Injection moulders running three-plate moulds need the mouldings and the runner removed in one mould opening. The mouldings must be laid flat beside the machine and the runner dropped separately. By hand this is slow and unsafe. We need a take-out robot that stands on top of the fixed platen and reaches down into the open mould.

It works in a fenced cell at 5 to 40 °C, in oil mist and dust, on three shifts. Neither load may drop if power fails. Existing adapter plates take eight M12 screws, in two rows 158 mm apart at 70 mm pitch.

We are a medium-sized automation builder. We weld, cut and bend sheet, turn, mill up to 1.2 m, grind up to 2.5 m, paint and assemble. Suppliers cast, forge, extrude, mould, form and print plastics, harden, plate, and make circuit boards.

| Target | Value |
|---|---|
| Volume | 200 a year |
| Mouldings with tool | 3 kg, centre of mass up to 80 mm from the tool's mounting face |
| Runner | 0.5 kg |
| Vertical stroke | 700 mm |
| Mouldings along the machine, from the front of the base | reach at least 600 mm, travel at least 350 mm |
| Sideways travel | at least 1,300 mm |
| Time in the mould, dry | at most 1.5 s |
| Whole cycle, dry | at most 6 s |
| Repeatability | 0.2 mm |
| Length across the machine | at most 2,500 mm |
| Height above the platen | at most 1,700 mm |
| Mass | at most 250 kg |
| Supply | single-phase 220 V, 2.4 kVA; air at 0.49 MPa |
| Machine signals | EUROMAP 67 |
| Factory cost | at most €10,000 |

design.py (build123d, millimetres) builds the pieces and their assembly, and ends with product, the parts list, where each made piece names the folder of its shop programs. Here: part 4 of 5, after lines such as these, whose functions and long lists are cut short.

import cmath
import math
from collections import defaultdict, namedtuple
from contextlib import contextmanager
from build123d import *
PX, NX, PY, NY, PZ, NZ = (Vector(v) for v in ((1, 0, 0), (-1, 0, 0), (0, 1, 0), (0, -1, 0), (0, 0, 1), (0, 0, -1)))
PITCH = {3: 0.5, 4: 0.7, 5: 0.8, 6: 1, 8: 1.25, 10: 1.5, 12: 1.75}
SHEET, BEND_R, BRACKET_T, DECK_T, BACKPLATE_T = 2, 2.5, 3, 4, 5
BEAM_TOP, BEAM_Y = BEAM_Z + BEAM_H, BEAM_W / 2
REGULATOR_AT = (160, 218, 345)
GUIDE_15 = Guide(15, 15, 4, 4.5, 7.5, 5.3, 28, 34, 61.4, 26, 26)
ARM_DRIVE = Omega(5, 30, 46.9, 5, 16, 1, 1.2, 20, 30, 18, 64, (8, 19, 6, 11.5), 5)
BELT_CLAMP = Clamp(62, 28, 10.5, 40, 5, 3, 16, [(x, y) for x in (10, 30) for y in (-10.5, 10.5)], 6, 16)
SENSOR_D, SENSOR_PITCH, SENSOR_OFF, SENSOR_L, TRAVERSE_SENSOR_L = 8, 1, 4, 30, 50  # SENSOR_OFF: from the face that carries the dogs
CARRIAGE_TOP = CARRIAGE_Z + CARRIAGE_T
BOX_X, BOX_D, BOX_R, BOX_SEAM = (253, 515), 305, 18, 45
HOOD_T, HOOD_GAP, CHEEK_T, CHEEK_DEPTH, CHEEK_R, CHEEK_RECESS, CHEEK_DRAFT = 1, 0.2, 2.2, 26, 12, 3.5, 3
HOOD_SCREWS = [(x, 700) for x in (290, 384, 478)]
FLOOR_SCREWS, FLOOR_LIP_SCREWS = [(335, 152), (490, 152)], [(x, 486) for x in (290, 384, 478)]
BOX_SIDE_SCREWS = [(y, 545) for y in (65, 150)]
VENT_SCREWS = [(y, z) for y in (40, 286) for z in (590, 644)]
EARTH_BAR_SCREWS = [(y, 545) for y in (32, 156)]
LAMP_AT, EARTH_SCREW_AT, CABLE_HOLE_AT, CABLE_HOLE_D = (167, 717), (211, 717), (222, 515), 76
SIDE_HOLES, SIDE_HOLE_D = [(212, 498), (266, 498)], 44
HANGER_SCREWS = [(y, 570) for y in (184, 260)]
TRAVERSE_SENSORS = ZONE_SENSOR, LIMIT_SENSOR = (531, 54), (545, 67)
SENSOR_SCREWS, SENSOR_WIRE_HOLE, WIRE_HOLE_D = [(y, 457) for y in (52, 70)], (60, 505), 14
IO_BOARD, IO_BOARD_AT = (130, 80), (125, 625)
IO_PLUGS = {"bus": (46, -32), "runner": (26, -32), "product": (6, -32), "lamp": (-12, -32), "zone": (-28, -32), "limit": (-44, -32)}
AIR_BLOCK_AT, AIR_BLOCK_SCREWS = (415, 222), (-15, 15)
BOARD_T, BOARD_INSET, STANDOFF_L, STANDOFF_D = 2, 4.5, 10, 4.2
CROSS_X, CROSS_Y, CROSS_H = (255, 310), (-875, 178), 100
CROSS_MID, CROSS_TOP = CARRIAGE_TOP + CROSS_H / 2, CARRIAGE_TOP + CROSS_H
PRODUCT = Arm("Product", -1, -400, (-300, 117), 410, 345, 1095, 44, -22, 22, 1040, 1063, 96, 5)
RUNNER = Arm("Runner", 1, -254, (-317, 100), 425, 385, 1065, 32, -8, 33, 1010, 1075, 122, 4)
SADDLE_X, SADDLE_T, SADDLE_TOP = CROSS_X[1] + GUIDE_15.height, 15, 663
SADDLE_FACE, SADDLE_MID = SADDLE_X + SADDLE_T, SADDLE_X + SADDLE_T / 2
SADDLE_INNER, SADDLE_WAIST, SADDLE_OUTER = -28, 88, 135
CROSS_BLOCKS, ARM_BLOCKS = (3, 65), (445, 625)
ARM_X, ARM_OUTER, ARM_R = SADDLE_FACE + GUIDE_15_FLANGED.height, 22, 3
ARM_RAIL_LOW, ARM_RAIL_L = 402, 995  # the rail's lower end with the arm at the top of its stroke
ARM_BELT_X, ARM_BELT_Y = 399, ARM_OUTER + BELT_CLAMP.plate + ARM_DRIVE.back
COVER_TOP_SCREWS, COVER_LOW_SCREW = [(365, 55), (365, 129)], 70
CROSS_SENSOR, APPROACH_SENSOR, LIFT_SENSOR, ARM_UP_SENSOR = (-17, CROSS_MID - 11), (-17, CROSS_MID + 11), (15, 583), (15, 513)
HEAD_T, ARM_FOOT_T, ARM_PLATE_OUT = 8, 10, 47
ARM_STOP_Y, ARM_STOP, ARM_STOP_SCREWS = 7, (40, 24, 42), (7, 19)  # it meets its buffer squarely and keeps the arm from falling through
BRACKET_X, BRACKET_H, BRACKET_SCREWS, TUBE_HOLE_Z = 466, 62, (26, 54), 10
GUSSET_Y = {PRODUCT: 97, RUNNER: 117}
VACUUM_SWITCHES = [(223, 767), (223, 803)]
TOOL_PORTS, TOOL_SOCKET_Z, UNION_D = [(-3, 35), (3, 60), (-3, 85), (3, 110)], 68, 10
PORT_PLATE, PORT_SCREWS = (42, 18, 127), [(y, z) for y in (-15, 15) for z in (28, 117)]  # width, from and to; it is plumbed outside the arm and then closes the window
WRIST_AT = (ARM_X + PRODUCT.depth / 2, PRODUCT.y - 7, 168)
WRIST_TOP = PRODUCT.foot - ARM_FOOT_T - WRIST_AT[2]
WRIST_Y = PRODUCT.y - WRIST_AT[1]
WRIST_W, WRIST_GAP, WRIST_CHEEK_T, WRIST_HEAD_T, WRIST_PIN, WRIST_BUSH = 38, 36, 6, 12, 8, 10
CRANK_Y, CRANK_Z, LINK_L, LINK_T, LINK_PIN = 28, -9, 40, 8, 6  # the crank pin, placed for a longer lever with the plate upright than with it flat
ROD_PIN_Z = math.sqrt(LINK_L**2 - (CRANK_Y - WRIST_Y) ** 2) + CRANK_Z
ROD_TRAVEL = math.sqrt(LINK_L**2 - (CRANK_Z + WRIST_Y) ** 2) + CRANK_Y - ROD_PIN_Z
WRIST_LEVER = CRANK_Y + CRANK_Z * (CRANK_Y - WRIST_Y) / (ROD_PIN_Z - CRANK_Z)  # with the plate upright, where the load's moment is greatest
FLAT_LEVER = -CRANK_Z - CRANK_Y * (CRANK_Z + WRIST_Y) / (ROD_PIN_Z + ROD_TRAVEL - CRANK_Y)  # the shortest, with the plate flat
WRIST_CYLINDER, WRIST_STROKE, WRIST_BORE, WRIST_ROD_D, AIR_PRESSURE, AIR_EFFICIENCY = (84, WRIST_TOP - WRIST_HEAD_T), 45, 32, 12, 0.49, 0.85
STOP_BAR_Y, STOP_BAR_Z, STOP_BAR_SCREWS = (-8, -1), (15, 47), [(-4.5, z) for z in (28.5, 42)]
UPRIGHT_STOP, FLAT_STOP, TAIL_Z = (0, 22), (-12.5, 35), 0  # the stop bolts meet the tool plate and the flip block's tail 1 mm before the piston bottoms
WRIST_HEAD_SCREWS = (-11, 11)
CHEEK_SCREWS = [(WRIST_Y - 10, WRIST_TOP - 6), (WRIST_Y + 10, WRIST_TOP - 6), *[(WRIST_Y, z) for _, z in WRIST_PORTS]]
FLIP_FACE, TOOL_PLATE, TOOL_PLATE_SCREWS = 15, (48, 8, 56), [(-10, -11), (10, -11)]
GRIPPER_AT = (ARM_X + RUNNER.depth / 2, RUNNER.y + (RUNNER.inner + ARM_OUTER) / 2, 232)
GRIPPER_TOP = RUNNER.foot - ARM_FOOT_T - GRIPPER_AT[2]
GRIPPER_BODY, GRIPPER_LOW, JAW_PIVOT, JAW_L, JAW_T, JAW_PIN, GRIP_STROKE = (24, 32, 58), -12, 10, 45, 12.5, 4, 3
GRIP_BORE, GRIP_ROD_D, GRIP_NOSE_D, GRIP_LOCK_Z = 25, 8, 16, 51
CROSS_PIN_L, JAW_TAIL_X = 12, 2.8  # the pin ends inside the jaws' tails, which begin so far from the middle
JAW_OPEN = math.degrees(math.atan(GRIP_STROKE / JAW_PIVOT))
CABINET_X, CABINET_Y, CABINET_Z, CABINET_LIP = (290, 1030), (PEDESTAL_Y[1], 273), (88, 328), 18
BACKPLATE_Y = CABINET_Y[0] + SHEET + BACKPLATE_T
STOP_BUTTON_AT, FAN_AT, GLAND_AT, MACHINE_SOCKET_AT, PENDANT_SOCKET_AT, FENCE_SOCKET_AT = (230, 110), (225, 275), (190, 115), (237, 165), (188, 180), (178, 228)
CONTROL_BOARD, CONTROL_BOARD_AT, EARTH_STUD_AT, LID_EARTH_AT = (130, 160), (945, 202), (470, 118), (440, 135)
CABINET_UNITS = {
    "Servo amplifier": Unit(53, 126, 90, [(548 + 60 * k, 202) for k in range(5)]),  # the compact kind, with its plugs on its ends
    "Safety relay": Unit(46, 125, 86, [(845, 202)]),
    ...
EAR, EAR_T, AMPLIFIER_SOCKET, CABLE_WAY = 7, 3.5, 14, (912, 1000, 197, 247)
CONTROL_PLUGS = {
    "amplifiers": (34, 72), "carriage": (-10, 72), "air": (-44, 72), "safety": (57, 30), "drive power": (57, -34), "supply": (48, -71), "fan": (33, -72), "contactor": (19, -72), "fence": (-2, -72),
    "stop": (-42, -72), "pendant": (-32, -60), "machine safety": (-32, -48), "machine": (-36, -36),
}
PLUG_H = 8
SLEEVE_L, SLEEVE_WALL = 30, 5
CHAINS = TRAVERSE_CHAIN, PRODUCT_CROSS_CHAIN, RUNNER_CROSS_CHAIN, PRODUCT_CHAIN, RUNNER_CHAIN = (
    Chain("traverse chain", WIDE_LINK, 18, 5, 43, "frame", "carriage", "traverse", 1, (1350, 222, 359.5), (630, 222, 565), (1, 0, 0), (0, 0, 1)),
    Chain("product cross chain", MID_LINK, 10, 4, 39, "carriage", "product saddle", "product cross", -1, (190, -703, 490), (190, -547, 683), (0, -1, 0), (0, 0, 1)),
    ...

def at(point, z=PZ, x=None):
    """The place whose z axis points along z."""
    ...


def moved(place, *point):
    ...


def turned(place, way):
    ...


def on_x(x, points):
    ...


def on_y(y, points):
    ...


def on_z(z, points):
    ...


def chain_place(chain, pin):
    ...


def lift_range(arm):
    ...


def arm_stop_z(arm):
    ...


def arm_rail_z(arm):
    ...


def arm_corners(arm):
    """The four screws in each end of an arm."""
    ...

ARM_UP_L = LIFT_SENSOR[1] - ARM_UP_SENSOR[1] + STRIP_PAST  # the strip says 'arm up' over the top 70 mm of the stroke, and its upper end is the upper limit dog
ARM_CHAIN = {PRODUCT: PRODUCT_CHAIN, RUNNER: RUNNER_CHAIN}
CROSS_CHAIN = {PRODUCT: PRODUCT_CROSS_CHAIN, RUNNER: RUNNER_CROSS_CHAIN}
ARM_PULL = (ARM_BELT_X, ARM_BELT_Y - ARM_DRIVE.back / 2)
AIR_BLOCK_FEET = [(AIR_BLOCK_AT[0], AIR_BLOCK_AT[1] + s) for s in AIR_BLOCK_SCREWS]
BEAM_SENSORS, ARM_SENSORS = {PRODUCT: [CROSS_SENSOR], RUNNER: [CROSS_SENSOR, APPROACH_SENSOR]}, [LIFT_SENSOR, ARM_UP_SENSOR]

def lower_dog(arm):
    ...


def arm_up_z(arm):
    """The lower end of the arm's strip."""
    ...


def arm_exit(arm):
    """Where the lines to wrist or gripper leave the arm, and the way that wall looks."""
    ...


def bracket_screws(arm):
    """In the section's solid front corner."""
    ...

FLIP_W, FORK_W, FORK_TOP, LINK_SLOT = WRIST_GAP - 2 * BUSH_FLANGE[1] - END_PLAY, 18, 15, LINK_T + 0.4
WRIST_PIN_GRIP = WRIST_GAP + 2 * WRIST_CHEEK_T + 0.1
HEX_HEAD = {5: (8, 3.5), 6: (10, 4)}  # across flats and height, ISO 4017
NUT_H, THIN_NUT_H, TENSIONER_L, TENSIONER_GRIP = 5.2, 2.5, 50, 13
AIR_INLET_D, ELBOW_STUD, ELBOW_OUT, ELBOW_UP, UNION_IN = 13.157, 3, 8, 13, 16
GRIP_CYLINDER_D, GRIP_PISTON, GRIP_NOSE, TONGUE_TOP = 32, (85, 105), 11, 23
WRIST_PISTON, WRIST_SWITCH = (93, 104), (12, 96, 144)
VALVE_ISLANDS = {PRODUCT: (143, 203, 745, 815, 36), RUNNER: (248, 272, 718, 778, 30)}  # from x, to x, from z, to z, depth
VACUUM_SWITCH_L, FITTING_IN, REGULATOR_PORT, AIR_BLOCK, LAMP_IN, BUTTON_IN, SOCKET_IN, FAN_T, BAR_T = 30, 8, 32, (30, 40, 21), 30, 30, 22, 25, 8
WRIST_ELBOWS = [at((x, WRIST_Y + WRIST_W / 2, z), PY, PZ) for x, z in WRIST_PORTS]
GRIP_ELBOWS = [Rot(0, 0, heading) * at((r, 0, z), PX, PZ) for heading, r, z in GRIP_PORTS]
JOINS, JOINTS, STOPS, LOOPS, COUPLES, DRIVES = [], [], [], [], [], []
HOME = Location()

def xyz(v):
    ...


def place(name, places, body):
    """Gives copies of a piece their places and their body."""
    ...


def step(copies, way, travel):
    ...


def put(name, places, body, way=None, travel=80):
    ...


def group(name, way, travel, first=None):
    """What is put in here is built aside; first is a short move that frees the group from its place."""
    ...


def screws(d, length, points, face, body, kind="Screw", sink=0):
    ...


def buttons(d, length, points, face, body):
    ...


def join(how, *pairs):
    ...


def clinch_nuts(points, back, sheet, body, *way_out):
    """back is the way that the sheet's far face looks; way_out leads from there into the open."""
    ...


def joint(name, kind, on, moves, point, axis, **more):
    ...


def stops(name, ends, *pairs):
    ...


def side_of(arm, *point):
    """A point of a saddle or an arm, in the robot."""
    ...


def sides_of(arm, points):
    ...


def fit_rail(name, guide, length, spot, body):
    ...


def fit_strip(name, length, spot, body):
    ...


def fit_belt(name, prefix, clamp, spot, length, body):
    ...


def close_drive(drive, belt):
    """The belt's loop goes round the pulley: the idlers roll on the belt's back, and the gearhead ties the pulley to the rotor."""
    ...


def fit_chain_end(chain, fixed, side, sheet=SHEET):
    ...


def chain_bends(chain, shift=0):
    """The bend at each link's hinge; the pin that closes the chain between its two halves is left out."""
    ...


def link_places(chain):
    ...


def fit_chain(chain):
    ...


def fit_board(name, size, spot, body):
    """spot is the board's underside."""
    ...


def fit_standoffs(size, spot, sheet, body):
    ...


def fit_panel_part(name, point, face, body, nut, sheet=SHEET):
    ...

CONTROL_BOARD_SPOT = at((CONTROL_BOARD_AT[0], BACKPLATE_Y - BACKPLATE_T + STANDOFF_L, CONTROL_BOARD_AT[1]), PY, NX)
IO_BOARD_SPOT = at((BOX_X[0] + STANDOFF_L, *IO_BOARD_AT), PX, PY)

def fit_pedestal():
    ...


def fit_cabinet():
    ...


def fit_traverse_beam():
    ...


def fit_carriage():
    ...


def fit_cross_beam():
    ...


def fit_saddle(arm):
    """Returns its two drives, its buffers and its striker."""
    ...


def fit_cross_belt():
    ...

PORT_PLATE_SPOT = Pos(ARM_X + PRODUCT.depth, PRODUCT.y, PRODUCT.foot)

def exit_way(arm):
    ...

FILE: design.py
def fit_arm(arm, lift, buffers):
    name, home, out, top = arm.name.lower(), Pos(0, arm.y, 0), PY * arm.side, arm.foot + arm.length
    body, named = f"{name} arm", lambda piece: f"{arm.name} {piece}"
    with group(body, PZ, 360):
        tube = put(named("arm"), home, body)
        entry = side_of(arm, ARM_X + arm.depth, (arm.inner + ARM_OUTER) / 2, arm.bracket_z + TUBE_HOLE_Z)
        join("glue", (put(named("cable bush"), at(entry, PX), body, PX, 8), tube))
        join("glue", (put("Exit bush", at(side_of(arm, *arm_exit(arm)[0]), exit_way(arm)), body, exit_way(arm), 8), tube))
        fit_rail("Arm rail", GUIDE_15, ARM_RAIL_L, at(side_of(arm, ARM_X, 0, arm_rail_z(arm)), NX, PZ), body)
        spot = at(side_of(arm, ARM_X, ARM_STOP_Y, arm_stop_z(arm)), NX, PZ)
        stop = put("Arm stop", spot, body, NX, 20)
        screws(5, 50, [moved(spot, s, 0, ARM_STOP[2]) for s in ARM_STOP_SCREWS], NX, body)
        buttons(5, 8, [side_of(arm, ARM_X, *lower_dog(arm))], NX, body)
        fit_strip("Arm up strip", ARM_UP_L, at(side_of(arm, ARM_X, ARM_UP_SENSOR[0], arm_up_z(arm)), NX, PZ), body)
        put(named("arm head"), home, body, PZ, 20)
        screws(arm.screw, 20 if arm is PRODUCT else 16, sides_of(arm, on_z(top + HEAD_T, arm_corners(arm))), PZ, body, sink=0 if arm is PRODUCT else 4)
        with group(f"{name} chain bracket", PZ, 400):
            put(named("chain bracket"), home, body)
            fit_chain_end(ARM_CHAIN[arm], False, 1, BRACKET_T)
        buttons(4, 10, sides_of(arm, on_y(arm.inner - BRACKET_T, bracket_screws(arm))), -out, body)
    if arm is PRODUCT:
        put("Tool socket", at(side_of(arm, ARM_X + arm.depth / 2, arm.inner, arm.foot + TOOL_SOCKET_Z), -out), body, -out, 15)
        with group("port plate", PX, 30):
            put("Port plate", PORT_PLATE_SPOT, body)
            for y, z in TOOL_PORTS:
                fit_panel_part("Tool fitting", moved(PORT_PLATE_SPOT, BRACKET_T, y, z), PX, body, "Union nut", BRACKET_T)
        buttons(4, 10, [moved(PORT_PLATE_SPOT, BRACKET_T, y, z) for y, z in PORT_SCREWS], PX, body)
    foot = put(named("arm foot"), home, body, NZ, 20)
    screws(arm.screw, 16, sides_of(arm, on_z(arm.foot - ARM_FOOT_T, arm_corners(arm))), NZ, body, sink=arm.screw + 0.5)
    belt = fit_belt(named("belt"), "", BELT_CLAMP, at(side_of(arm, ARM_BELT_X, ARM_BELT_Y, arm.foot + arm.belt_from), out, PZ), arm.belt_l, body)
    close_drive(lift, belt)
    tail = BELT_CLAMP.length - BELT_CLAMP.grip
    for face, clamp_end, way in ((top + HEAD_T, arm.foot + arm.belt_from + arm.belt_l + tail, PZ), (arm.foot - ARM_FOOT_T, arm.foot + arm.belt_from - tail, NZ)):
        if abs(face - clamp_end) <= ARM_FOOT_T:
            screws(BELT_CLAMP.pull, 20, [side_of(arm, *ARM_PULL, face)], way, body)
            continue
        with group(f"{name} tensioner", way, TENSIONER_L):
            put("Tension bolt", at(side_of(arm, *ARM_PULL, clamp_end) + way * (TENSIONER_L - TENSIONER_GRIP), way), body)
            put("Tension nut", at(side_of(arm, *ARM_PULL, face), way), body, -way, TENSIONER_L)
    joint(lift.axis, "slide", f"{name} saddle", body, side_of(arm, ARM_X, 0, ARM_BLOCKS[0]), PZ, range=list(lift_range(arm)))
    stops(lift.axis, lift_range(arm), (stop, buffers[0]), (foot, buffers[1]))
    with group(f"{name} cover", PX, 90):
        join("weld", (put(named("cover band"), home, lift.body), put(named("cover face"), home, lift.body, PX, 10)))
    buttons(4, 8, sides_of(arm, on_z(SADDLE_TOP + SHEET, COVER_TOP_SCREWS)), PZ, lift.body)
    buttons(4, 8, [side_of(arm, SADDLE_MID, COVER_LOW_SCREW, arm.low - SHEET)], NZ, lift.body)


def fit_stop_bolt(home, length, point, head_y):
    """Set to square the tool plate, and locked by its nut."""
    x, z = point
    with group(f"stop bolt {length}", NY, length + 2):
        bolt = put(f"Bolt M5x{length}", at(moved(home, x, head_y, z), NY), "product arm")
        put("Stop nut", at(moved(home, x, STOP_BAR_Y[0], z), NY), "product arm", PY, length + 2)
    return bolt

def fit_wrist():
    home, arm = Pos(*WRIST_AT), "product arm"
    crank, rod_pin = moved(home, 0, CRANK_Y, CRANK_Z), moved(home, 0, WRIST_Y, ROD_PIN_Z)
    put("Wrist head", home, arm, NZ, 20)
    screws(5, 16, [moved(home, 0, WRIST_Y + s, WRIST_TOP - WRIST_HEAD_T) for s in WRIST_HEAD_SCREWS], NZ, arm, sink=5.5)
    with group("wrist", NZ, 30):
        cylinder = place("Wrist cylinder", home, arm) + place("Wrist rod", home * Pos(0, WRIST_Y, 0), "wrist rod")
        step(cylinder, None, 0)
        put("Air elbow", [home * port for port in WRIST_ELBOWS], arm, PY, 10)
        fork = put("Rod fork", Pos(rod_pin), "wrist rod", NZ, 15)
        put("Wrist link", at(crank, PX, rod_pin - crank), "wrist link", NZ, 25)
        join("press", (put("Dowel 6x40", at(rod_pin - PX * 20, PX), "wrist rod", PX, 45), fork))
        for way in (PX, NX):
            put("Guide shoe", at(rod_pin + way * FORK_W / 2, way), "wrist rod", way, 15)
        with group("flip block", NY, 30):
            flip = put("Flip block", home, "flip")
            for way in (PX, NX):
                join("press", (put("Wrist bush", at(home.position + way * FLIP_W / 2, -way), "flip", way, 15), flip))
            plate = put("Tool plate", home, "flip", NY, 15)
            screws(5, 12, [moved(home, x, -FLIP_FACE - TOOL_PLATE[1], z) for x, z in TOOL_PLATE_SCREWS], NY, "flip", sink=5.2)
        join("press", (put("Dowel 6x30", at(crank - PX * 15, PX), "flip", PX, 35), flip))
    for name, way in (("Wrist cheek", PX), ("Left wrist cheek", NX)):
        put(name, home * Pos(way * WRIST_GAP / 2), arm, way, 15)
        buttons(4, 12, [moved(home, *p) for p in on_x(way.X * (WRIST_GAP / 2 + WRIST_CHEEK_T), CHEEK_SCREWS)], way, arm)
        if way is PX:
            with group("stop bar", NX, 45):
                put("Stop bar", home, arm)
                bolts = [fit_stop_bolt(home, 10, UPRIGHT_STOP, HEX_HEAD[5][1] - FLIP_FACE), fit_stop_bolt(home, 12, FLAT_STOP, -TAIL_Z - 12)]
        buttons(4, 12, [moved(home, *p) for p in on_x(way.X * (WRIST_GAP / 2 + WRIST_CHEEK_T), STOP_BAR_SCREWS)], way, arm)
    pin = at(moved(home, WRIST_GAP / 2 + WRIST_CHEEK_T, 0, 0), NX, PZ)
    put("Wrist pin", pin, arm, PX, 55)
    put("Wrist clip", pin * Pos(0, 0, WRIST_PIN_GRIP + 0.05), arm, NZ, 15)
    joint("wrist", "hinge", arm, "flip", home.position, PX, range=[0, 90])
    joint("wrist rod", "slide", arm, "wrist rod", rod_pin, PZ, range=[0, round(ROD_TRAVEL, 2)])
    joint("wrist link", "hinge", "wrist rod", "wrist link", rod_pin, PX)
    LOOPS.append({"between": ["wrist link", "flip"], "at": xyz(crank), "axis": xyz(PX)})
    for name, end in (("wrist", 90), ("wrist rod", round(ROD_TRAVEL, 2))):
        stops(name, (0, end), (plate, bolts[0]), (flip, bolts[1]))
    least, most = piston_force(WRIST_BORE, WRIST_ROD_D) * FLAT_LEVER, piston_force(WRIST_BORE) * WRIST_LEVER
    DRIVES.append({"joint": "wrist", "by": cylinder, "rated": round(least / 1000, 1), "peak": round(most / 1000, 1), "speed": 270})


def fit_gripper():
    home, arm = Pos(*GRIPPER_AT), "runner arm"
    with group("gripper", NZ, 20):
        body = put("Gripper body", home, arm)
        with group("rod tongue", NZ, 40):
            tongue = put("Rod tongue", home, "grip rod")
            join("press", (put("Dowel 4x12", at(home.position - PX * CROSS_PIN_L / 2, PX), "grip rod", PX, 15), tongue))
        cylinder = place("Grip cylinder", home, arm) + place("Grip rod", home, "grip rod")
        step(cylinder, PZ, 45)
        for port in GRIP_ELBOWS:
            put("Air elbow", home * port, arm, turned(port, PZ), 10)
        put("Set screw", at(moved(home, 0, GRIP_NOSE_D / 2 + 6, GRIP_LOCK_Z), PY), arm, PY, 12)
        for side, turn in ((1, 0), (-1, 180)):
            name, pivot = f"{'rear' if side > 0 else 'front'} jaw", home * Pos(0, side * JAW_PIVOT, 0)
            put("Jaw", pivot * Rot(0, 0, turn), name, PY * side, 25)
            join("press", (put("Dowel 4x24", at(pivot.position - PX * GRIPPER_BODY[0] / 2, PX), arm, PX, 30), body))
            joint(name, "hinge", arm, name, pivot.position, PX * side, range=[0, round(JAW_OPEN, 2)])
            LOOPS.append({"between": [name, "grip rod"], "type": "slot", "at": xyz(home.position), "axis": xyz(PX), "along": xyz(PY)})
    put("Set screw", at(moved(home, GRIP_NOSE_D / 2 + 6, 0, GRIPPER_TOP + ARM_FOOT_T / 2), PX), arm, PX, 12)
    joint("grip", "slide", arm, "grip rod", home.position, NZ, range=[0, GRIP_STROKE])
    stops("grip", (0, GRIP_STROKE), cylinder, cylinder)
    DRIVES.append({"joint": "grip", "by": cylinder, "rated": int(piston_force(GRIP_BORE, GRIP_ROD_D)), "peak": int(piston_force(GRIP_BORE, GRIP_ROD_D)), "speed": 50})  # the jaws shut on the return stroke


def fit_box():
    (x0, x1), body = BOX_X, "carriage"
    with group("box floor", PY, 180):
        floor = put("Box floor", HOME, body)
        clinch_nuts(on_y(BOX_D - 2 * SHEET, FLOOR_LIP_SCREWS), NY, floor, body)
        clinch_nuts(on_z(CARRIAGE_TOP, AIR_BLOCK_FEET), NZ, floor, body)
    buttons(5, 10, on_z(CARRIAGE_TOP + SHEET, FLOOR_SCREWS), PZ, body)
    put("Air block", Pos(*AIR_BLOCK_AT, CARRIAGE_TOP + SHEET), body, PX, 110)
    screws(4, 25, on_z(CARRIAGE_TOP + SHEET + AIR_BLOCK[2], AIR_BLOCK_FEET), PZ, body)
    with group("box", PZ, 180):
        front, back = put("Box front", HOME, body), put("Box back", HOME, body, NX, 30)
        join("weld", (front, back))
        clinch_nuts(on_x(x1 - SHEET, HANGER_SCREWS + [EARTH_SCREW_AT]), NX, front, body, NX * 40, PZ * 220)
        clinch_nuts(on_y(BOX_D - SHEET, HOOD_SCREWS), NY, back, body, PZ * 90)
        fit_standoffs(IO_BOARD, IO_BOARD_SPOT, back, body)
        fit_board("IO board", IO_BOARD, IO_BOARD_SPOT, body)
        for name, points in (("Vent filter", VENT_SCREWS), ("Earth bar", EARTH_BAR_SCREWS)):
            put(name, Pos(x1 - SHEET, 0, 0), body, NX, 20)
            buttons(4, 8, on_x(x1, points), PX, body)
        fit_panel_part("Lamp", (x1, *LAMP_AT), PX, body, "Lamp nut")
        buttons(4, 6, [(x1, *EARTH_SCREW_AT)], PX, body)
    buttons(5, 8, on_x(x0, BOX_SIDE_SCREWS), NX, body)
    buttons(4, 6, on_y(BOX_D, FLOOR_LIP_SCREWS), PY, body)
    join("snap", (put("Large grommet", at((x1, *CABLE_HOLE_AT), PX), body, PX, 10), front))
    join("snap", (put("Small grommet", at((x1, *SENSOR_WIRE_HOLE), PX), body, PX, 7), front))
    join("snap", *[(grommet, back) for grommet in put("Grommet", [at(p, NX) for p in on_x(x0, SIDE_HOLES)], body, NX, 10)])
    put("Chain hanger", HOME, body, PX, 20)
    buttons(4, 8, on_x(x1 + BRACKET_T, HANGER_SCREWS), PX, body)
    fit_chain_end(TRAVERSE_CHAIN, False, 1, BRACKET_T)
    with group("hood", PZ, 140):
        skin = put("Hood skin", HOME, body)
        join("glue", (put("Right hood cheek", Pos(x1, 0, 0), body, PX, 20), skin), (put("Left hood cheek", Pos(x0, 0, 0), body, NX, 20), skin))
    buttons(4, 6, on_y(BOX_D + HOOD_GAP + HOOD_T, HOOD_SCREWS), PY, body)


def piston_force(bore, rod=0):
    return AIR_EFFICIENCY * AIR_PRESSURE * math.pi * (bore**2 - rod**2) / 4


fit_pedestal()
fit_cabinet()
fit_traverse_beam()
SERVOS = {"traverse": fit_carriage()}
CROSS_BUFFERS, SADDLE_BUFFERS, STRIKERS = fit_cross_beam(), {}, {}
for arm in (RUNNER, PRODUCT):
    cross, lift, SADDLE_BUFFERS[arm], STRIKERS[arm] = fit_saddle(arm)
    SERVOS.update({cross.axis: cross, lift.axis: lift})
CROSS_BELT = fit_cross_belt()
for arm, other, end, buffer in ((PRODUCT, RUNNER, 1, CROSS_BUFFERS[0]), (RUNNER, PRODUCT, 0, CROSS_BUFFERS[1])):
    name = arm.name.lower()
    close_drive(SERVOS[f"{name} cross"], CROSS_BELT)
    joint(f"{name} cross", "slide", "carriage", f"{name} saddle", (SADDLE_X, arm.y, CROSS_MID), PY, range=list(arm.cross), after={f"{other.name.lower()} cross": other.cross[end]})
    stops(f"{name} cross", (arm.cross[1 - end], arm.cross[end]), (STRIKERS[arm], buffer), ("Runner saddle plate-1", SADDLE_BUFFERS[PRODUCT][2]))
    fit_arm(arm, SERVOS[f"{name} lift"], SADDLE_BUFFERS[arm])
fit_wrist()
fit_gripper()
fit_box()
for chain in CHAINS:
    fit_chain(chain)


def tree(joints):
    """Each joint after the one that carries it."""
    depth = lambda body: 0 if body == "frame" else 1 + depth(next(j["on"] for j in joints if j["moves"] == body))
    return sorted(joints, key=lambda j: (j.get("limp", False), depth(j["moves"])))


# ---------------------------------------------------------------- cables and air lines

CABLES, ENTRY_HOLES = [], []
POWER, ENCODER, BUS, SIGNAL, EARTH = (7, "black rubber"), (6, "black rubber"), (6, "#4b4e53 plastic"), (3, "black rubber"), (3, "#9bb22e plastic")
LIVE, NEUTRAL, CORD, MAIN_AIR, AIR, TUBE = (3, "#6b4226 plastic"), (3, "#2b4fa8 plastic"), (4, "black rubber"), (8, "#2f7fd0 plastic"), (6, "#c0392b plastic"), (4, "#2f7fd0 plastic")
BEND_DIAMETERS, WIDE_LANE, WIDE_ROWS, MID_LANE, TUBE_LANE = 3.6, 8.5, (-9.5, -2.5, 5.5), 9, 6


def course(body, line, corners):
    """Stations along straight legs, with each corner rounded."""
    points = [Vector(c) for c in corners]
    legs = [b - a for a, b in zip(points, points[1:])]
    ways = [leg.normalized() for leg in legs]
    cuts = [0] + [BEND_DIAMETERS * line[0] * math.tan(math.radians(a.get_angle(b)) / 2) for a, b in zip(ways, ways[1:])] + [0]
    cuts = [cut * min(1, *[legs[i].length / (cuts[i] + cuts[i + 1] + 1e-6) for i in (k - 1, k)]) if cut else 0 for k, cut in enumerate(cuts)]
    stations = [(points[0], ways[0])]
    for k in range(1, len(legs)):
        stations += [(points[k] - ways[k - 1] * cuts[k], ways[k - 1]), (points[k] + ways[k] * cuts[k], ways[k])]
    return [(body, p, way) for p, way in stations + [(points[-1], ways[-1])]]


def backward(stations):
    return [(body, p, -way) for body, p, way in stations[::-1]]


def mouth(chain, fixed, lane=(0, 0)):
    """Where a lane leaves the chain's end; a lane lies so far across, and so far toward the inside of the bend."""
    return moved(chain_place(chain, chain.fixed if fixed else chain.moving), -chain.link.height / 2 - SLEEVE_L, lane[0], lane[1] if fixed else -lane[1])


def bundled(chain, fixed, lane, *middle):
    """A lane's corners from the chain's end onward, beside the middle line of its bundle."""
    points, corners = [mouth(chain, fixed)] + [Vector(c) for c in middle], [mouth(chain, fixed, lane)]
    offset, ways = corners[0] - points[0], [(b - a).normalized() for a, b in zip(points, points[1:])]
    for point, a, b in zip(points[1:], ways, ways[1:] + ways[-1:]):
        mitre = offset - a * offset.dot(b) / (1 + a.dot(b))
        corners.append(point + mitre)
        offset = mitre - b * mitre.dot(b)
    return corners


def through(chain, lane):
    along, links = Vector(chain.along), LINKS[chain]
    first, last = (moved(chain_place(chain, pin), -chain.link.height / 2, lane[0], side * lane[1]) for pin, side in ((chain.fixed, 1), (chain.moving, -1)))
    return [(chain.on, first, along)] + [(f"{chain.name} {k}", moved(spot, chain.link.pitch / 2, *lane), turned(spot, PX)) for k, spot in enumerate(links, 1)] + [(chain.to, last, -along)]


def cable(line, *parts):
    stations = []
    for station in sum(parts, []):
        if not stations or (station[1] - stations[-1][1]).length > 0.5:
            stations.append(station)
    CABLES.append({"d": line[0], "finish": line[1], "through": [[body, xyz(p), xyz(way)] for body, p, way in stations]})


def lead(body, line, *corners):
    cable(line, course(body, line, corners))


def off(point, x=None, y=None, z=None):
    """The point with some of its coordinates replaced."""
    return Vector(point.X if x is None else x, point.Y if y is None else y, point.Z if z is None else z)


def control_plug(name):
    return moved(CONTROL_BOARD_SPOT, *CONTROL_PLUGS[name], BOARD_T + PLUG_H)


def io_plug(name):
    return moved(IO_BOARD_SPOT, *IO_PLUGS[name], BOARD_T + PLUG_H)


def terminal(name, across, row, copy=0):
    """A terminal in front of a unit in the cabinet; row 1 is the upper one."""
    unit = CABINET_UNITS[name]
    x, z = unit.places[copy]
    return Vector(x + across, BACKPLATE_Y + unit.depth, z + row * unit.height / 4)


def from_cabinet(line, lane, end):
    """From a terminal in the cabinet, up through the cable entry to the tray, and through the traverse chain."""
    x, (_, y, z) = sum(CABLE_WAY[:2]) / 2, TRAVERSE_CHAIN.fixed
    corners = bundled(TRAVERSE_CHAIN, True, lane, (x, y, z), (x, y, 302), (x - 50, y, 302))
    if line is not MAIN_AIR:
        ENTRY_HOLES.append((corners[1], line[0]))
    return backward(course("frame", line, end(corners))) + through(TRAVERSE_CHAIN, lane)


def into_box(lane):
    x, (_, y, z) = BOX_X[1], TRAVERSE_CHAIN.moving
    return bundled(TRAVERSE_CHAIN, False, lane, (x + 52, y, z), (x + 6, *CABLE_HOLE_AT), (x - 27, *CABLE_HOLE_AT))


def to_saddle(arm, line, lane, start, end):
    """From the corners in the box, out through its side, along the cross tray and through the cross chain to the corners on the saddle."""
    chain, (y, z) = CROSS_CHAIN[arm], SIDE_HOLES[arm is RUNNER]
    x = chain.fixed[0]
    corners = bundled(chain, True, lane, (x, 0, chain.fixed[2]), (x, y, z), (BOX_X[0] + 32, y, z))[::-1]
    out = mouth(chain, False, lane)
    return course("carriage", line, start(corners[0]) + corners) + through(chain, lane) + course(chain.to, line, [out] + end(out))


def island_port(arm, k):
    """The inlets of a valve island, and the way into them."""
    x0, _, z0, _, depth = VALVE_ISLANDS[arm]
    if arm is PRODUCT:
        return side_of(arm, x0 + 6, GUSSET_Y[arm] - depth, z0 + 10 + 12 * k), NY
    return side_of(arm, x0, GUSSET_Y[arm] - 13, z0 + 7 + 9 * k), PX


def wire_motors():
    top = CABINET_UNITS["Servo amplifier"]
    for column, axis in enumerate(("product cross", "product lift", "runner lift", "runner cross", "traverse")):
        for row, line in enumerate((POWER, ENCODER)):
            lane, x, z = ((column - 2) * WIDE_LANE, WIDE_ROWS[row]), top.places[column][0] + AMPLIFIER_SOCKET * (1 - 2 * row), top.places[column][1] + top.height / 2 + 3
            start, box = from_cabinet(line, lane, lambda c: c[:-1] + [off(c[-1], x=x), off(c[-1], x=x, z=z)]), into_box(lane)
            plugs = sorted(SERVOS[axis].plugs, key=lambda p: (round(p.X), round(p.Y), p.Z))
            if axis == "traverse":
                plug = plugs[1 - row]
                cable(line, start, course("carriage", line, box + [off(plug, x=448, z=box[-1].Z), off(plug, z=box[-1].Z), plug]))
                continue
            arm, lift, row = (PRODUCT, RUNNER)[column // 2], "lift" in axis, row if axis == "product lift" else 1 - row
            plug = plugs[row if arm is PRODUCT else 1 - row]
            ends = {
                (PRODUCT, 0): lambda p: [off(p, y=plug.Y), off(plug, x=170, z=725), off(plug, x=170), plug],
                (PRODUCT, 1): lambda p: [off(p, y=plug.Y + 42 - 14 * row), off(plug, y=plug.Y + 42 - 14 * row), plug],
                (RUNNER, 0): lambda p: [off(p, y=-90 + MID_LANE * row), off(p, y=-90 + MID_LANE * row, z=705 + MID_LANE * row), off(plug, x=140), plug],
                (RUNNER, 1): lambda p: [off(p, y=-90), off(plug, y=-90), plug],
            }
            across = {(PRODUCT, 0): 1, (PRODUCT, 1): 0, (RUNNER, 0): 0, (RUNNER, 1): 1}[arm, lift]
            cable(line, start, to_saddle(arm, line, (across * MID_LANE, (row - 0.5) * MID_LANE), lambda p: box[:-1] + [off(box[-1], x=345)], ends[arm, lift]))


def wire_carriage():
    bus, earth, air = [(k * WIDE_LANE, WIDE_ROWS[2]) for k in (-2, 2, 0)]
    plug, box = control_plug("carriage"), into_box(bus)
    start = from_cabinet(BUS, bus, lambda c: c[:2] + [off(c[1], z=plug.Z + 14), off(plug, y=c[1].Y - 22), plug])
    cable(BUS, start, course("carriage", BUS, box + [off(box[-1], x=450, y=190), off(box[-1], x=335, y=190), off(io_plug("bus"), x=335), io_plug("bus")]))
    stud, bar, box = Vector(EARTH_STUD_AT[0], BACKPLATE_Y + EAR_T, EARTH_STUD_AT[1] + 5), Vector(BOX_X[1] - SHEET - BAR_T, 146, EARTH_BAR_SCREWS[0][1]), into_box(earth)
    start = from_cabinet(EARTH, earth, lambda c: c[:-1] + [off(c[-1], x=stud.X), off(stud, y=c[-1].Y), stud])
    cable(EARTH, start, course("carriage", EARTH, box + [off(box[-1], x=470), off(box[-1], x=470, y=200, z=496), off(bar, x=482), bar]))
    outlet, block_at, box = Vector(REGULATOR_AT) + PX * REGULATOR_PORT, Vector(*AIR_BLOCK_AT, CARRIAGE_TOP + SHEET + 12), into_box(air)
    start = from_cabinet(MAIN_AIR, air, lambda c: [c[0], off(c[0], x=380), off(outlet, x=280), outlet])
    cable(MAIN_AIR, start, course("carriage", MAIN_AIR, box[:-1] + [off(box[-1], x=495), off(block_at, x=455), block_at + PX * AIR_BLOCK[0] / 2]))
    for arm in (PRODUCT, RUNNER):
        port = block_at + Vector(-AIR_BLOCK[0] / 2, 7 * arm.side, 0)
        plug = io_plug(arm.name.lower())
        for row, (line, start) in enumerate(((AIR, lambda p: [port, off(port, x=370)]), (BUS, lambda p: [plug, off(plug, x=318), off(p, x=318, z=plug.Z - 40), off(p, x=318)]))):
            inlet, way = island_port(arm, row)
            turn = -90 + MID_LANE * row
            end = (lambda p: [off(p, y=inlet.Y + 24 + 9 * row), inlet - way * (24 + 9 * row), inlet]) if arm is PRODUCT else (lambda p: [off(p, y=turn), off(p, y=turn, z=inlet.Z + 12), inlet - way * 50, inlet])
            cable(line, to_saddle(arm, line, (-MID_LANE, (row - 0.5) * MID_LANE), start, end))
    for name, point, side in zip(("zone", "limit"), TRAVERSE_SENSORS, (-1, 1)):
        sensor, plug = Vector(*point, BEAM_TOP + SENSOR_OFF + TRAVERSE_SENSOR_L), io_plug(name)
        hole = Vector(BOX_X[1] + 3, SENSOR_WIRE_HOLE[0] + 1.7 * side, SENSOR_WIRE_HOLE[1])
        lead("carriage", SIGNAL, sensor, off(hole, x=sensor.X), off(hole, x=490), off(hole, x=490, z=IO_BOARD_AT[1] + 20), off(plug, x=325, z=IO_BOARD_AT[1] + 20), off(plug, x=325), plug)
    lamp, plug = Vector(BOX_X[1] - LAMP_IN, *LAMP_AT), io_plug("lamp")
    lead("carriage", SIGNAL, lamp, off(lamp, x=300), off(plug, x=300), plug)


def wire_saddle(arm):
    body = f"{arm.name.lower()} saddle"
    tails = [(p, 364 + 4 * k, p[2]) for k, p in enumerate(on_x(CROSS_X[1] + SENSOR_OFF + SENSOR_L, BEAM_SENSORS[arm]))]
    tails += [(p, x, z) for p, x, z in zip(on_x(ARM_X - SENSOR_OFF - SENSOR_L, ARM_SENSORS), (326, 321), (LIFT_SENSOR[1], CROSS_MID))]
    for k, (point, x, z) in enumerate(tails):
        (inlet, way), tail, edge = island_port(arm, 2 + k), side_of(arm, *point), side_of(arm, max(x, SADDLE_X - 7), SADDLE_INNER - 8 - 4 * k, 640)
        corner, dodge = off(edge, x=inlet.X + 4 if arm is PRODUCT else 160), [side_of(arm, x, point[1] - 20, z)] * (z != tail.Z)
        lead(body, SIGNAL, tail, off(tail, x=x), *dodge, off(edge, z=z), edge, corner, off(corner, z=inlet.Z + 30 * (arm is RUNNER)), inlet - way * 40, inlet)
    if arm is PRODUCT:
        for x, z in VACUUM_SWITCHES:
            for line, y in ((TUBE, 20), (SIGNAL, 12)):
                lead(body, line, side_of(arm, VALVE_ISLANDS[arm][1] - 0.4, GUSSET_Y[arm] - y, z), side_of(arm, x - 7.95, GUSSET_Y[arm] - y, z))


def down_arm(arm, line, lane, end):
    """From the valve island through the arm's chain, into the arm behind the bracket, and down inside it."""
    chain, (x0, x1, z0, _, _) = ARM_CHAIN[arm], VALVE_ISLANDS[arm]
    (xf, y, _), low = chain.fixed, mouth(chain, True).Z - 26
    start = bundled(chain, True, lane, (xf, y, low), ((x0 + x1) / 2, y, low), ((x0 + x1) / 2, y, z0))
    entry = side_of(arm, ARM_X + arm.depth / 2, (arm.inner + ARM_OUTER) / 2, arm.bracket_z + TUBE_HOLE_Z)
    corners = bundled(chain, False, lane, off(entry, x=chain.moving[0], y=y), off(entry, x=chain.moving[0]), entry, off(entry, z=arm.foot + 220))
    cable(line, backward(course(chain.on, line, start)), through(chain, lane), course(chain.to, line, corners + end(corners[-1])))


def out_of_arm(arm, offset, reach, end):
    """Out through the exit bush, and down to an elbow or a switch."""
    out = exit_way(arm)
    across = out.cross(PZ)
    hole = side_of(arm, *arm_exit(arm)[0]) + across * offset[0] + PZ * offset[1]
    inside, outside = hole - out * (18 + offset[1]), hole + out * (reach + offset[1])
    knee = off(outside + across * across.dot(end - outside), z=max(arm.foot - ARM_FOOT_T, end.Z + 28))
    return [inside + PZ * 50, inside, outside, knee, end + PZ * 12, end]


def wire_arms():
    x, lanes = ARM_X + PRODUCT.depth / 2, [(i * TUBE_LANE, k * TUBE_LANE) for i in (-1, 0, 1) for k in (-1, 0, 1)]
    ports = [moved(PORT_PLATE_SPOT, BRACKET_T - UNION_IN, y, z) for y, z in TOOL_PORTS]
    socket = side_of(PRODUCT, x, PRODUCT.inner + FITTING_IN, PRODUCT.foot + TOOL_SOCKET_Z)
    exits = ((TUBE, (-2.6, 1.6)), (TUBE, (2.6, 1.6)), (SIGNAL, (0, -3)))
    wrist = [moved(Pos(*WRIST_AT) * port, ELBOW_UP, 0, ELBOW_OUT) for port in WRIST_ELBOWS] + [Vector(WRIST_AT) + Vector(WRIST_SWITCH[0], WRIST_Y + WRIST_W / 2 + 2, WRIST_SWITCH[2])]
    gripper = [moved(Pos(*GRIPPER_AT) * port, ELBOW_UP, 0, ELBOW_OUT) for port in GRIP_ELBOWS[::-1]] + [moved(Pos(*GRIPPER_AT) * Rot(0, 0, 30), GRIP_CYLINDER_D / 2 - 0.5, 0, GRIP_PISTON[1])]
    ends = [(TUBE, [off(p, x=p.X - 17, z=p.Z + 60), off(p, x=p.X - 17), p]) for p in ports] + [(line, out_of_arm(PRODUCT, offset, 17, end)) for (line, offset), end in zip(exits, wrist)]
    for lane, (line, corners) in zip(lanes, ends + [(SIGNAL, [socket + Vector(0, -14, 60), socket + NY * 14, socket])]):
        down_arm(PRODUCT, line, lane, lambda p: corners)
    for (line, offset), lane, end in zip(exits, ((-2.4, 1.4), (2.4, 1.4), (0, -2.8)), gripper):
        down_arm(RUNNER, line, lane, lambda p: out_of_arm(RUNNER, offset, 15, end))


def wire_cabinet():
    def link(line, a, b, level):
        lead("frame", line, a, off(a, y=level), off(b, y=level), b)

    def pair(a, b, level):
        beside = (b - a).cross(PY).normalized() * 1.7
        link(LIVE, a + beside, b + beside, level)
        link(NEUTRAL, a - beside, b - beside, level)

    def inlet(line, point, x, end, level):
        lead("frame", line, point, off(point, x=x), off(point, x=x, y=level), off(end, y=level), end)

    def along_floor(line, corners, name, level, z):
        """Under the units to a plug of the control board."""
        plug = control_plug(name)
        lead("frame", line, *corners, off(corners[-1], x=corners[-1].X + 45, y=level, z=z), off(plug, x=850, y=level, z=z), off(plug, x=plug.X - 10, y=level, z=max(plug.Z, 135)), off(plug, y=plug.Y + 26), plug)

    x0, x1 = CABINET_X
    gland, amplifier, stud = Vector(x0 - 25, *GLAND_AT), "Servo amplifier", Vector(EARTH_STUD_AT[0] - 5, BACKPLATE_Y + EAR_T, EARTH_STUD_AT[1])
    for line, side in ((LIVE, -1), (NEUTRAL, 1)):
        inlet(line, gland + Vector(0, 1.2, 1.7 * side), x0 + 37 - 2 * side, terminal("Breaker", -10 - 2 * side, 1), 256)
    inlet(EARTH, gland + NY * 2, x0 + 28, stud, 232)
    lid, lug = Vector(LID_EARTH_AT[0] + 5.5, CABINET_Y[1] - EAR_T, LID_EARTH_AT[1]), stud + PX * 10
    lead("frame", EARTH, lug, off(lug, y=200), off(lug, x=400, y=200), off(lug, x=400, y=242, z=126), off(lid, y=242), lid)  # with slack to take the lid off
    pair(terminal("Breaker", 8, -1), terminal("Line filter", -10, 1), 248)
    pair(terminal("Line filter", 12, -1), terminal("Contactor", -12, 1), 254)
    pair(terminal("Line filter", -10, -1), terminal("Power supply", -5, -1), 270)
    pair(terminal("Contactor", 12, 1), terminal(amplifier, -12, 1), 267)
    pair(terminal("Braking resistor", 0, 1), terminal(amplifier, -20, -1), 266)
    for k in range(4):
        pair(terminal(amplifier, 12, 1, k), terminal(amplifier, -12, 1, k + 1), 266)
        for z, line in ((4, SIGNAL), (-4, CORD)):
            link(line, terminal(amplifier, 12, -1, k) + PZ * z, terminal(amplifier, -12, -1, k + 1) + PZ * z, 267)
    link(CORD, terminal(amplifier, 12, -1, 4) + NZ * 4, control_plug("drive power"), 267)
    end, plug = terminal(amplifier, 12, -1, 4) + PZ * 4, control_plug("amplifiers")
    lead("frame", SIGNAL, end, off(end, y=264), off(end, x=plug.X, y=264), off(plug, y=230, z=plug.Z - 50), off(plug, y=195), plug)
    end, plug = terminal("Safety relay", 0, -1), control_plug("safety")
    lead("frame", BUS, end, off(end, y=268), off(end, x=plug.X, y=268), off(end, x=plug.X, y=205), off(plug, y=205), plug)
    for name, end, level, z in (("supply", terminal("Power supply", 8, -1), 270.5, 122), ("contactor", terminal("Contactor", 12, -1), 252, 114)):
        along_floor(CORD, [end, off(end, y=level), off(end, y=level, z=z)], name, min(level, 264), z)
    sockets = (
        ("fan", CORD, Vector(x0 + SHEET + FAN_T, FAN_AT[0] + 24, FAN_AT[1] - 16), 42, 262, 100),
        ("machine safety", BUS, Vector(x0 + SOCKET_IN, MACHINE_SOCKET_AT[0] + 11, MACHINE_SOCKET_AT[1]), 26, 252, 100),
        ("machine", BUS, Vector(x0 + SOCKET_IN, MACHINE_SOCKET_AT[0] - 11, MACHINE_SOCKET_AT[1]), 26, 240, 100),
        ("pendant", BUS, Vector(x0 + SOCKET_IN, *PENDANT_SOCKET_AT), 22, 228, 100),
        ("fence", CORD, Vector(x0 + FITTING_IN, *FENCE_SOCKET_AT), 24, 216, 100),
    )
    for name, line, point, reach, level, z in sockets:
        along_floor(line, [point, point + PX * reach, off(point + PX * reach, y=level, z=z)], name, level, z)
    button, plug = Vector(x1 - BUTTON_IN, *STOP_BUTTON_AT), control_plug("stop")
    lead("frame", CORD, button, off(button, x=plug.X - 5), off(plug, y=button.Y - 24), plug)
    switch, plug = Vector(REGULATOR_AT) + Vector(24, 16, -12), control_plug("air")
    hole = off(plug, y=232, z=345)
    ENTRY_HOLES.append((hole, SIGNAL[0]))
    lead("frame", SIGNAL, switch, off(switch, x=230), off(switch, x=270, y=254), off(hole, y=254), hole, off(hole, z=plug.Z), plug)


LINKS = {chain: link_places(chain) for chain in CHAINS}
wire_motors()
wire_carriage()
wire_saddle(PRODUCT)
wire_saddle(RUNNER)
wire_arms()
wire_cabinet()


FRAME_TIME, SHOW_FRAMES = 1 / 12, 84
MOVES = {
    "product lift": [(0, 9, -640), (16, 25, 0), (43, 50, -420), (53, 60, 0)],
    "runner lift": [(0, 9, -660), (16, 25, 0), (31, 36, -200), (38, 43, 0)],
    "product cross": [(0, 6, -130), (9, 12, -200), (13, 16, -130), (34, 42, -280), (62, 72, 0)],
    "runner cross": [(0, 6, 25), (9, 12, 85), (13, 16, 25), (62, 72, 0)],
    "grip": [(2, 4, GRIP_STROKE), (12, 13, 0), (36, 37, GRIP_STROKE), (44, 46, 0)],
    "traverse": [(24, 36, 700), (37, 48, 1350), (58, 82, 0)],
    "wrist": [(38, 43, 90), (62, 67, 0)],
}


def pose_at(frame):
    pose = {}
    for name, moves in MOVES.items():
        value = 0
        for start, end, goal in moves:
            part = min(max((frame - start) / (end - start), 0), 1)
            value += (goal - value) * (1 - math.cos(math.pi * part)) / 2
        pose[name] = round(value, 2)
    for chain in CHAINS:
        for k, (bend, rest) in enumerate(zip(chain_bends(chain, pose[chain.joint]), chain_bends(chain)), 1):
            pose[f"{chain.name} {k}"] = round(bend - rest, 4)
    return pose


def show():
    return [{"move": pose_at(frame), "seconds": FRAME_TIME, "steady": True} for frame in range(1, SHOW_FRAMES + 1)]


# ---------------------------------------------------------------- materials and finishes

STEEL, SHEET_STEEL, ALLOY, EXTRUDED, C45 = "mild steel S235", "steel DC01", "aluminium 6061-T6", "aluminium 6063-T6", "steel C45"
STRONG_STEEL, ALLOY_STEEL = "structural steel S355", "alloy steel 42CrMo4"
WHITE, GREY, HOOD_GREY, BLACK, NATURAL, BLACKENED = "#e9eaec paint", "#9aa3ae paint", "#6f7885 paint", "#1b1c1e paint", "aluminium", "blackened steel"
MADE = {
    (STEEL, WHITE): ["Foot plate", "Pedestal front", "Pedestal rear", "Heel web", "Knee web", "Beam seat", "Traverse beam"],
    (SHEET_STEEL, WHITE): ["Traverse tray", "Cabinet shell", "Cabinet inlet end", "Cabinet button end", "Cabinet lid", "Sensor bracket", "Box floor", "Box front", "Box back", "Cross tray"],
    (STRONG_STEEL, WHITE): ["Regulator bracket", "Chain hanger", "Product chain bracket", "Runner chain bracket", "Product deck", "Runner deck", "Product gusset", "Runner gusset", "Product chain lug", "Runner chain lug"],
    (SHEET_STEEL, GREY): ["Product cover band", "Runner cover band", "Product cover face", "Runner cover face"],
    (SHEET_STEEL, HOOD_GREY): ["Hood skin"],
    (STEEL, "zinc steel"): ["Backplate", "Port plate", "Zone strip", "Arm up strip"],
    (SHEET_STEEL, "zinc steel"): ["Approach flag"],
    ("ABS", HOOD_GREY): ["Right hood cheek", "Left hood cheek"],
    ("ABS", "#e9eaec plastic"): ["Nose cover"],
    ("ABS", "#9aa3ae plastic"): ["Cross cap"],
    (EXTRUDED, WHITE): ["Cross beam", "Product arm", "Runner arm"],
    (ALLOY, WHITE): ["Carriage plate", "Product arm head", "Runner arm head"],
    (ALLOY, NATURAL): ["Traverse stop", "Traverse belt post", "Traverse belt clamp", "Belt clamp", "Traverse motor plate", "Traverse pulley", "Pulley", "Traverse idler", "Idler", "Cross stop", "Cross striker", "Cross belt post",
                       "Product saddle plate", "Runner saddle plate", "Product drive block", "Runner drive block", "Cross motor plate", "Saddle stop", "Arm stop", "Product arm foot", "Runner arm foot", "Gripper body"],
    (ALLOY, "#4a4d52 paint"): ["Wrist head", "Wrist cheek", "Left wrist cheek"],
    (ALLOY, BLACK): ["Flip block", "Tool plate"],
    (C45, BLACKENED): ["Traverse tooth plate", "Tooth plate", "Idler pin", "Wrist link", "Rod fork", "Stop bar", "Wrist pin", "Rod tongue", "Jaw"],
    (ALLOY_STEEL, BLACKENED): ["Traverse idler pin"],
    ("acetal (POM)", "black plastic"): ["Guide shoe"],
    ("FR4", "#1f6b3a plastic"): ["Control board", "IO board"],
}


def folder(name):
    return name.lower().replace(" ", "_")


def thread(male, d, points, way, length, pitch=0):
    return [{"male": male, "d": d, "pitch": pitch or PITCH[d], "from": xyz(p), "to": xyz(Vector(p) + way * length)} for p in points]


def made_pieces():
    pieces = {name: {"folder": folder(name), "material": material, "finish": finish} for (material, finish), names in MADE.items() for name in names}
    pieces["Belt clamp"]["threads"] = thread(False, BELT_CLAMP.pull, [(BELT_CLAMP.grip - BELT_CLAMP.length, 0, -ARM_DRIVE.back / 2)], PX, BELT_CLAMP.pull_depth)
    return pieces


def bought(name, material, finish, grams, *threads):
    return {"bought": name, "material": material, "finish": finish, "grams": grams, **({"threads": sum(threads, [])} if threads else {})}
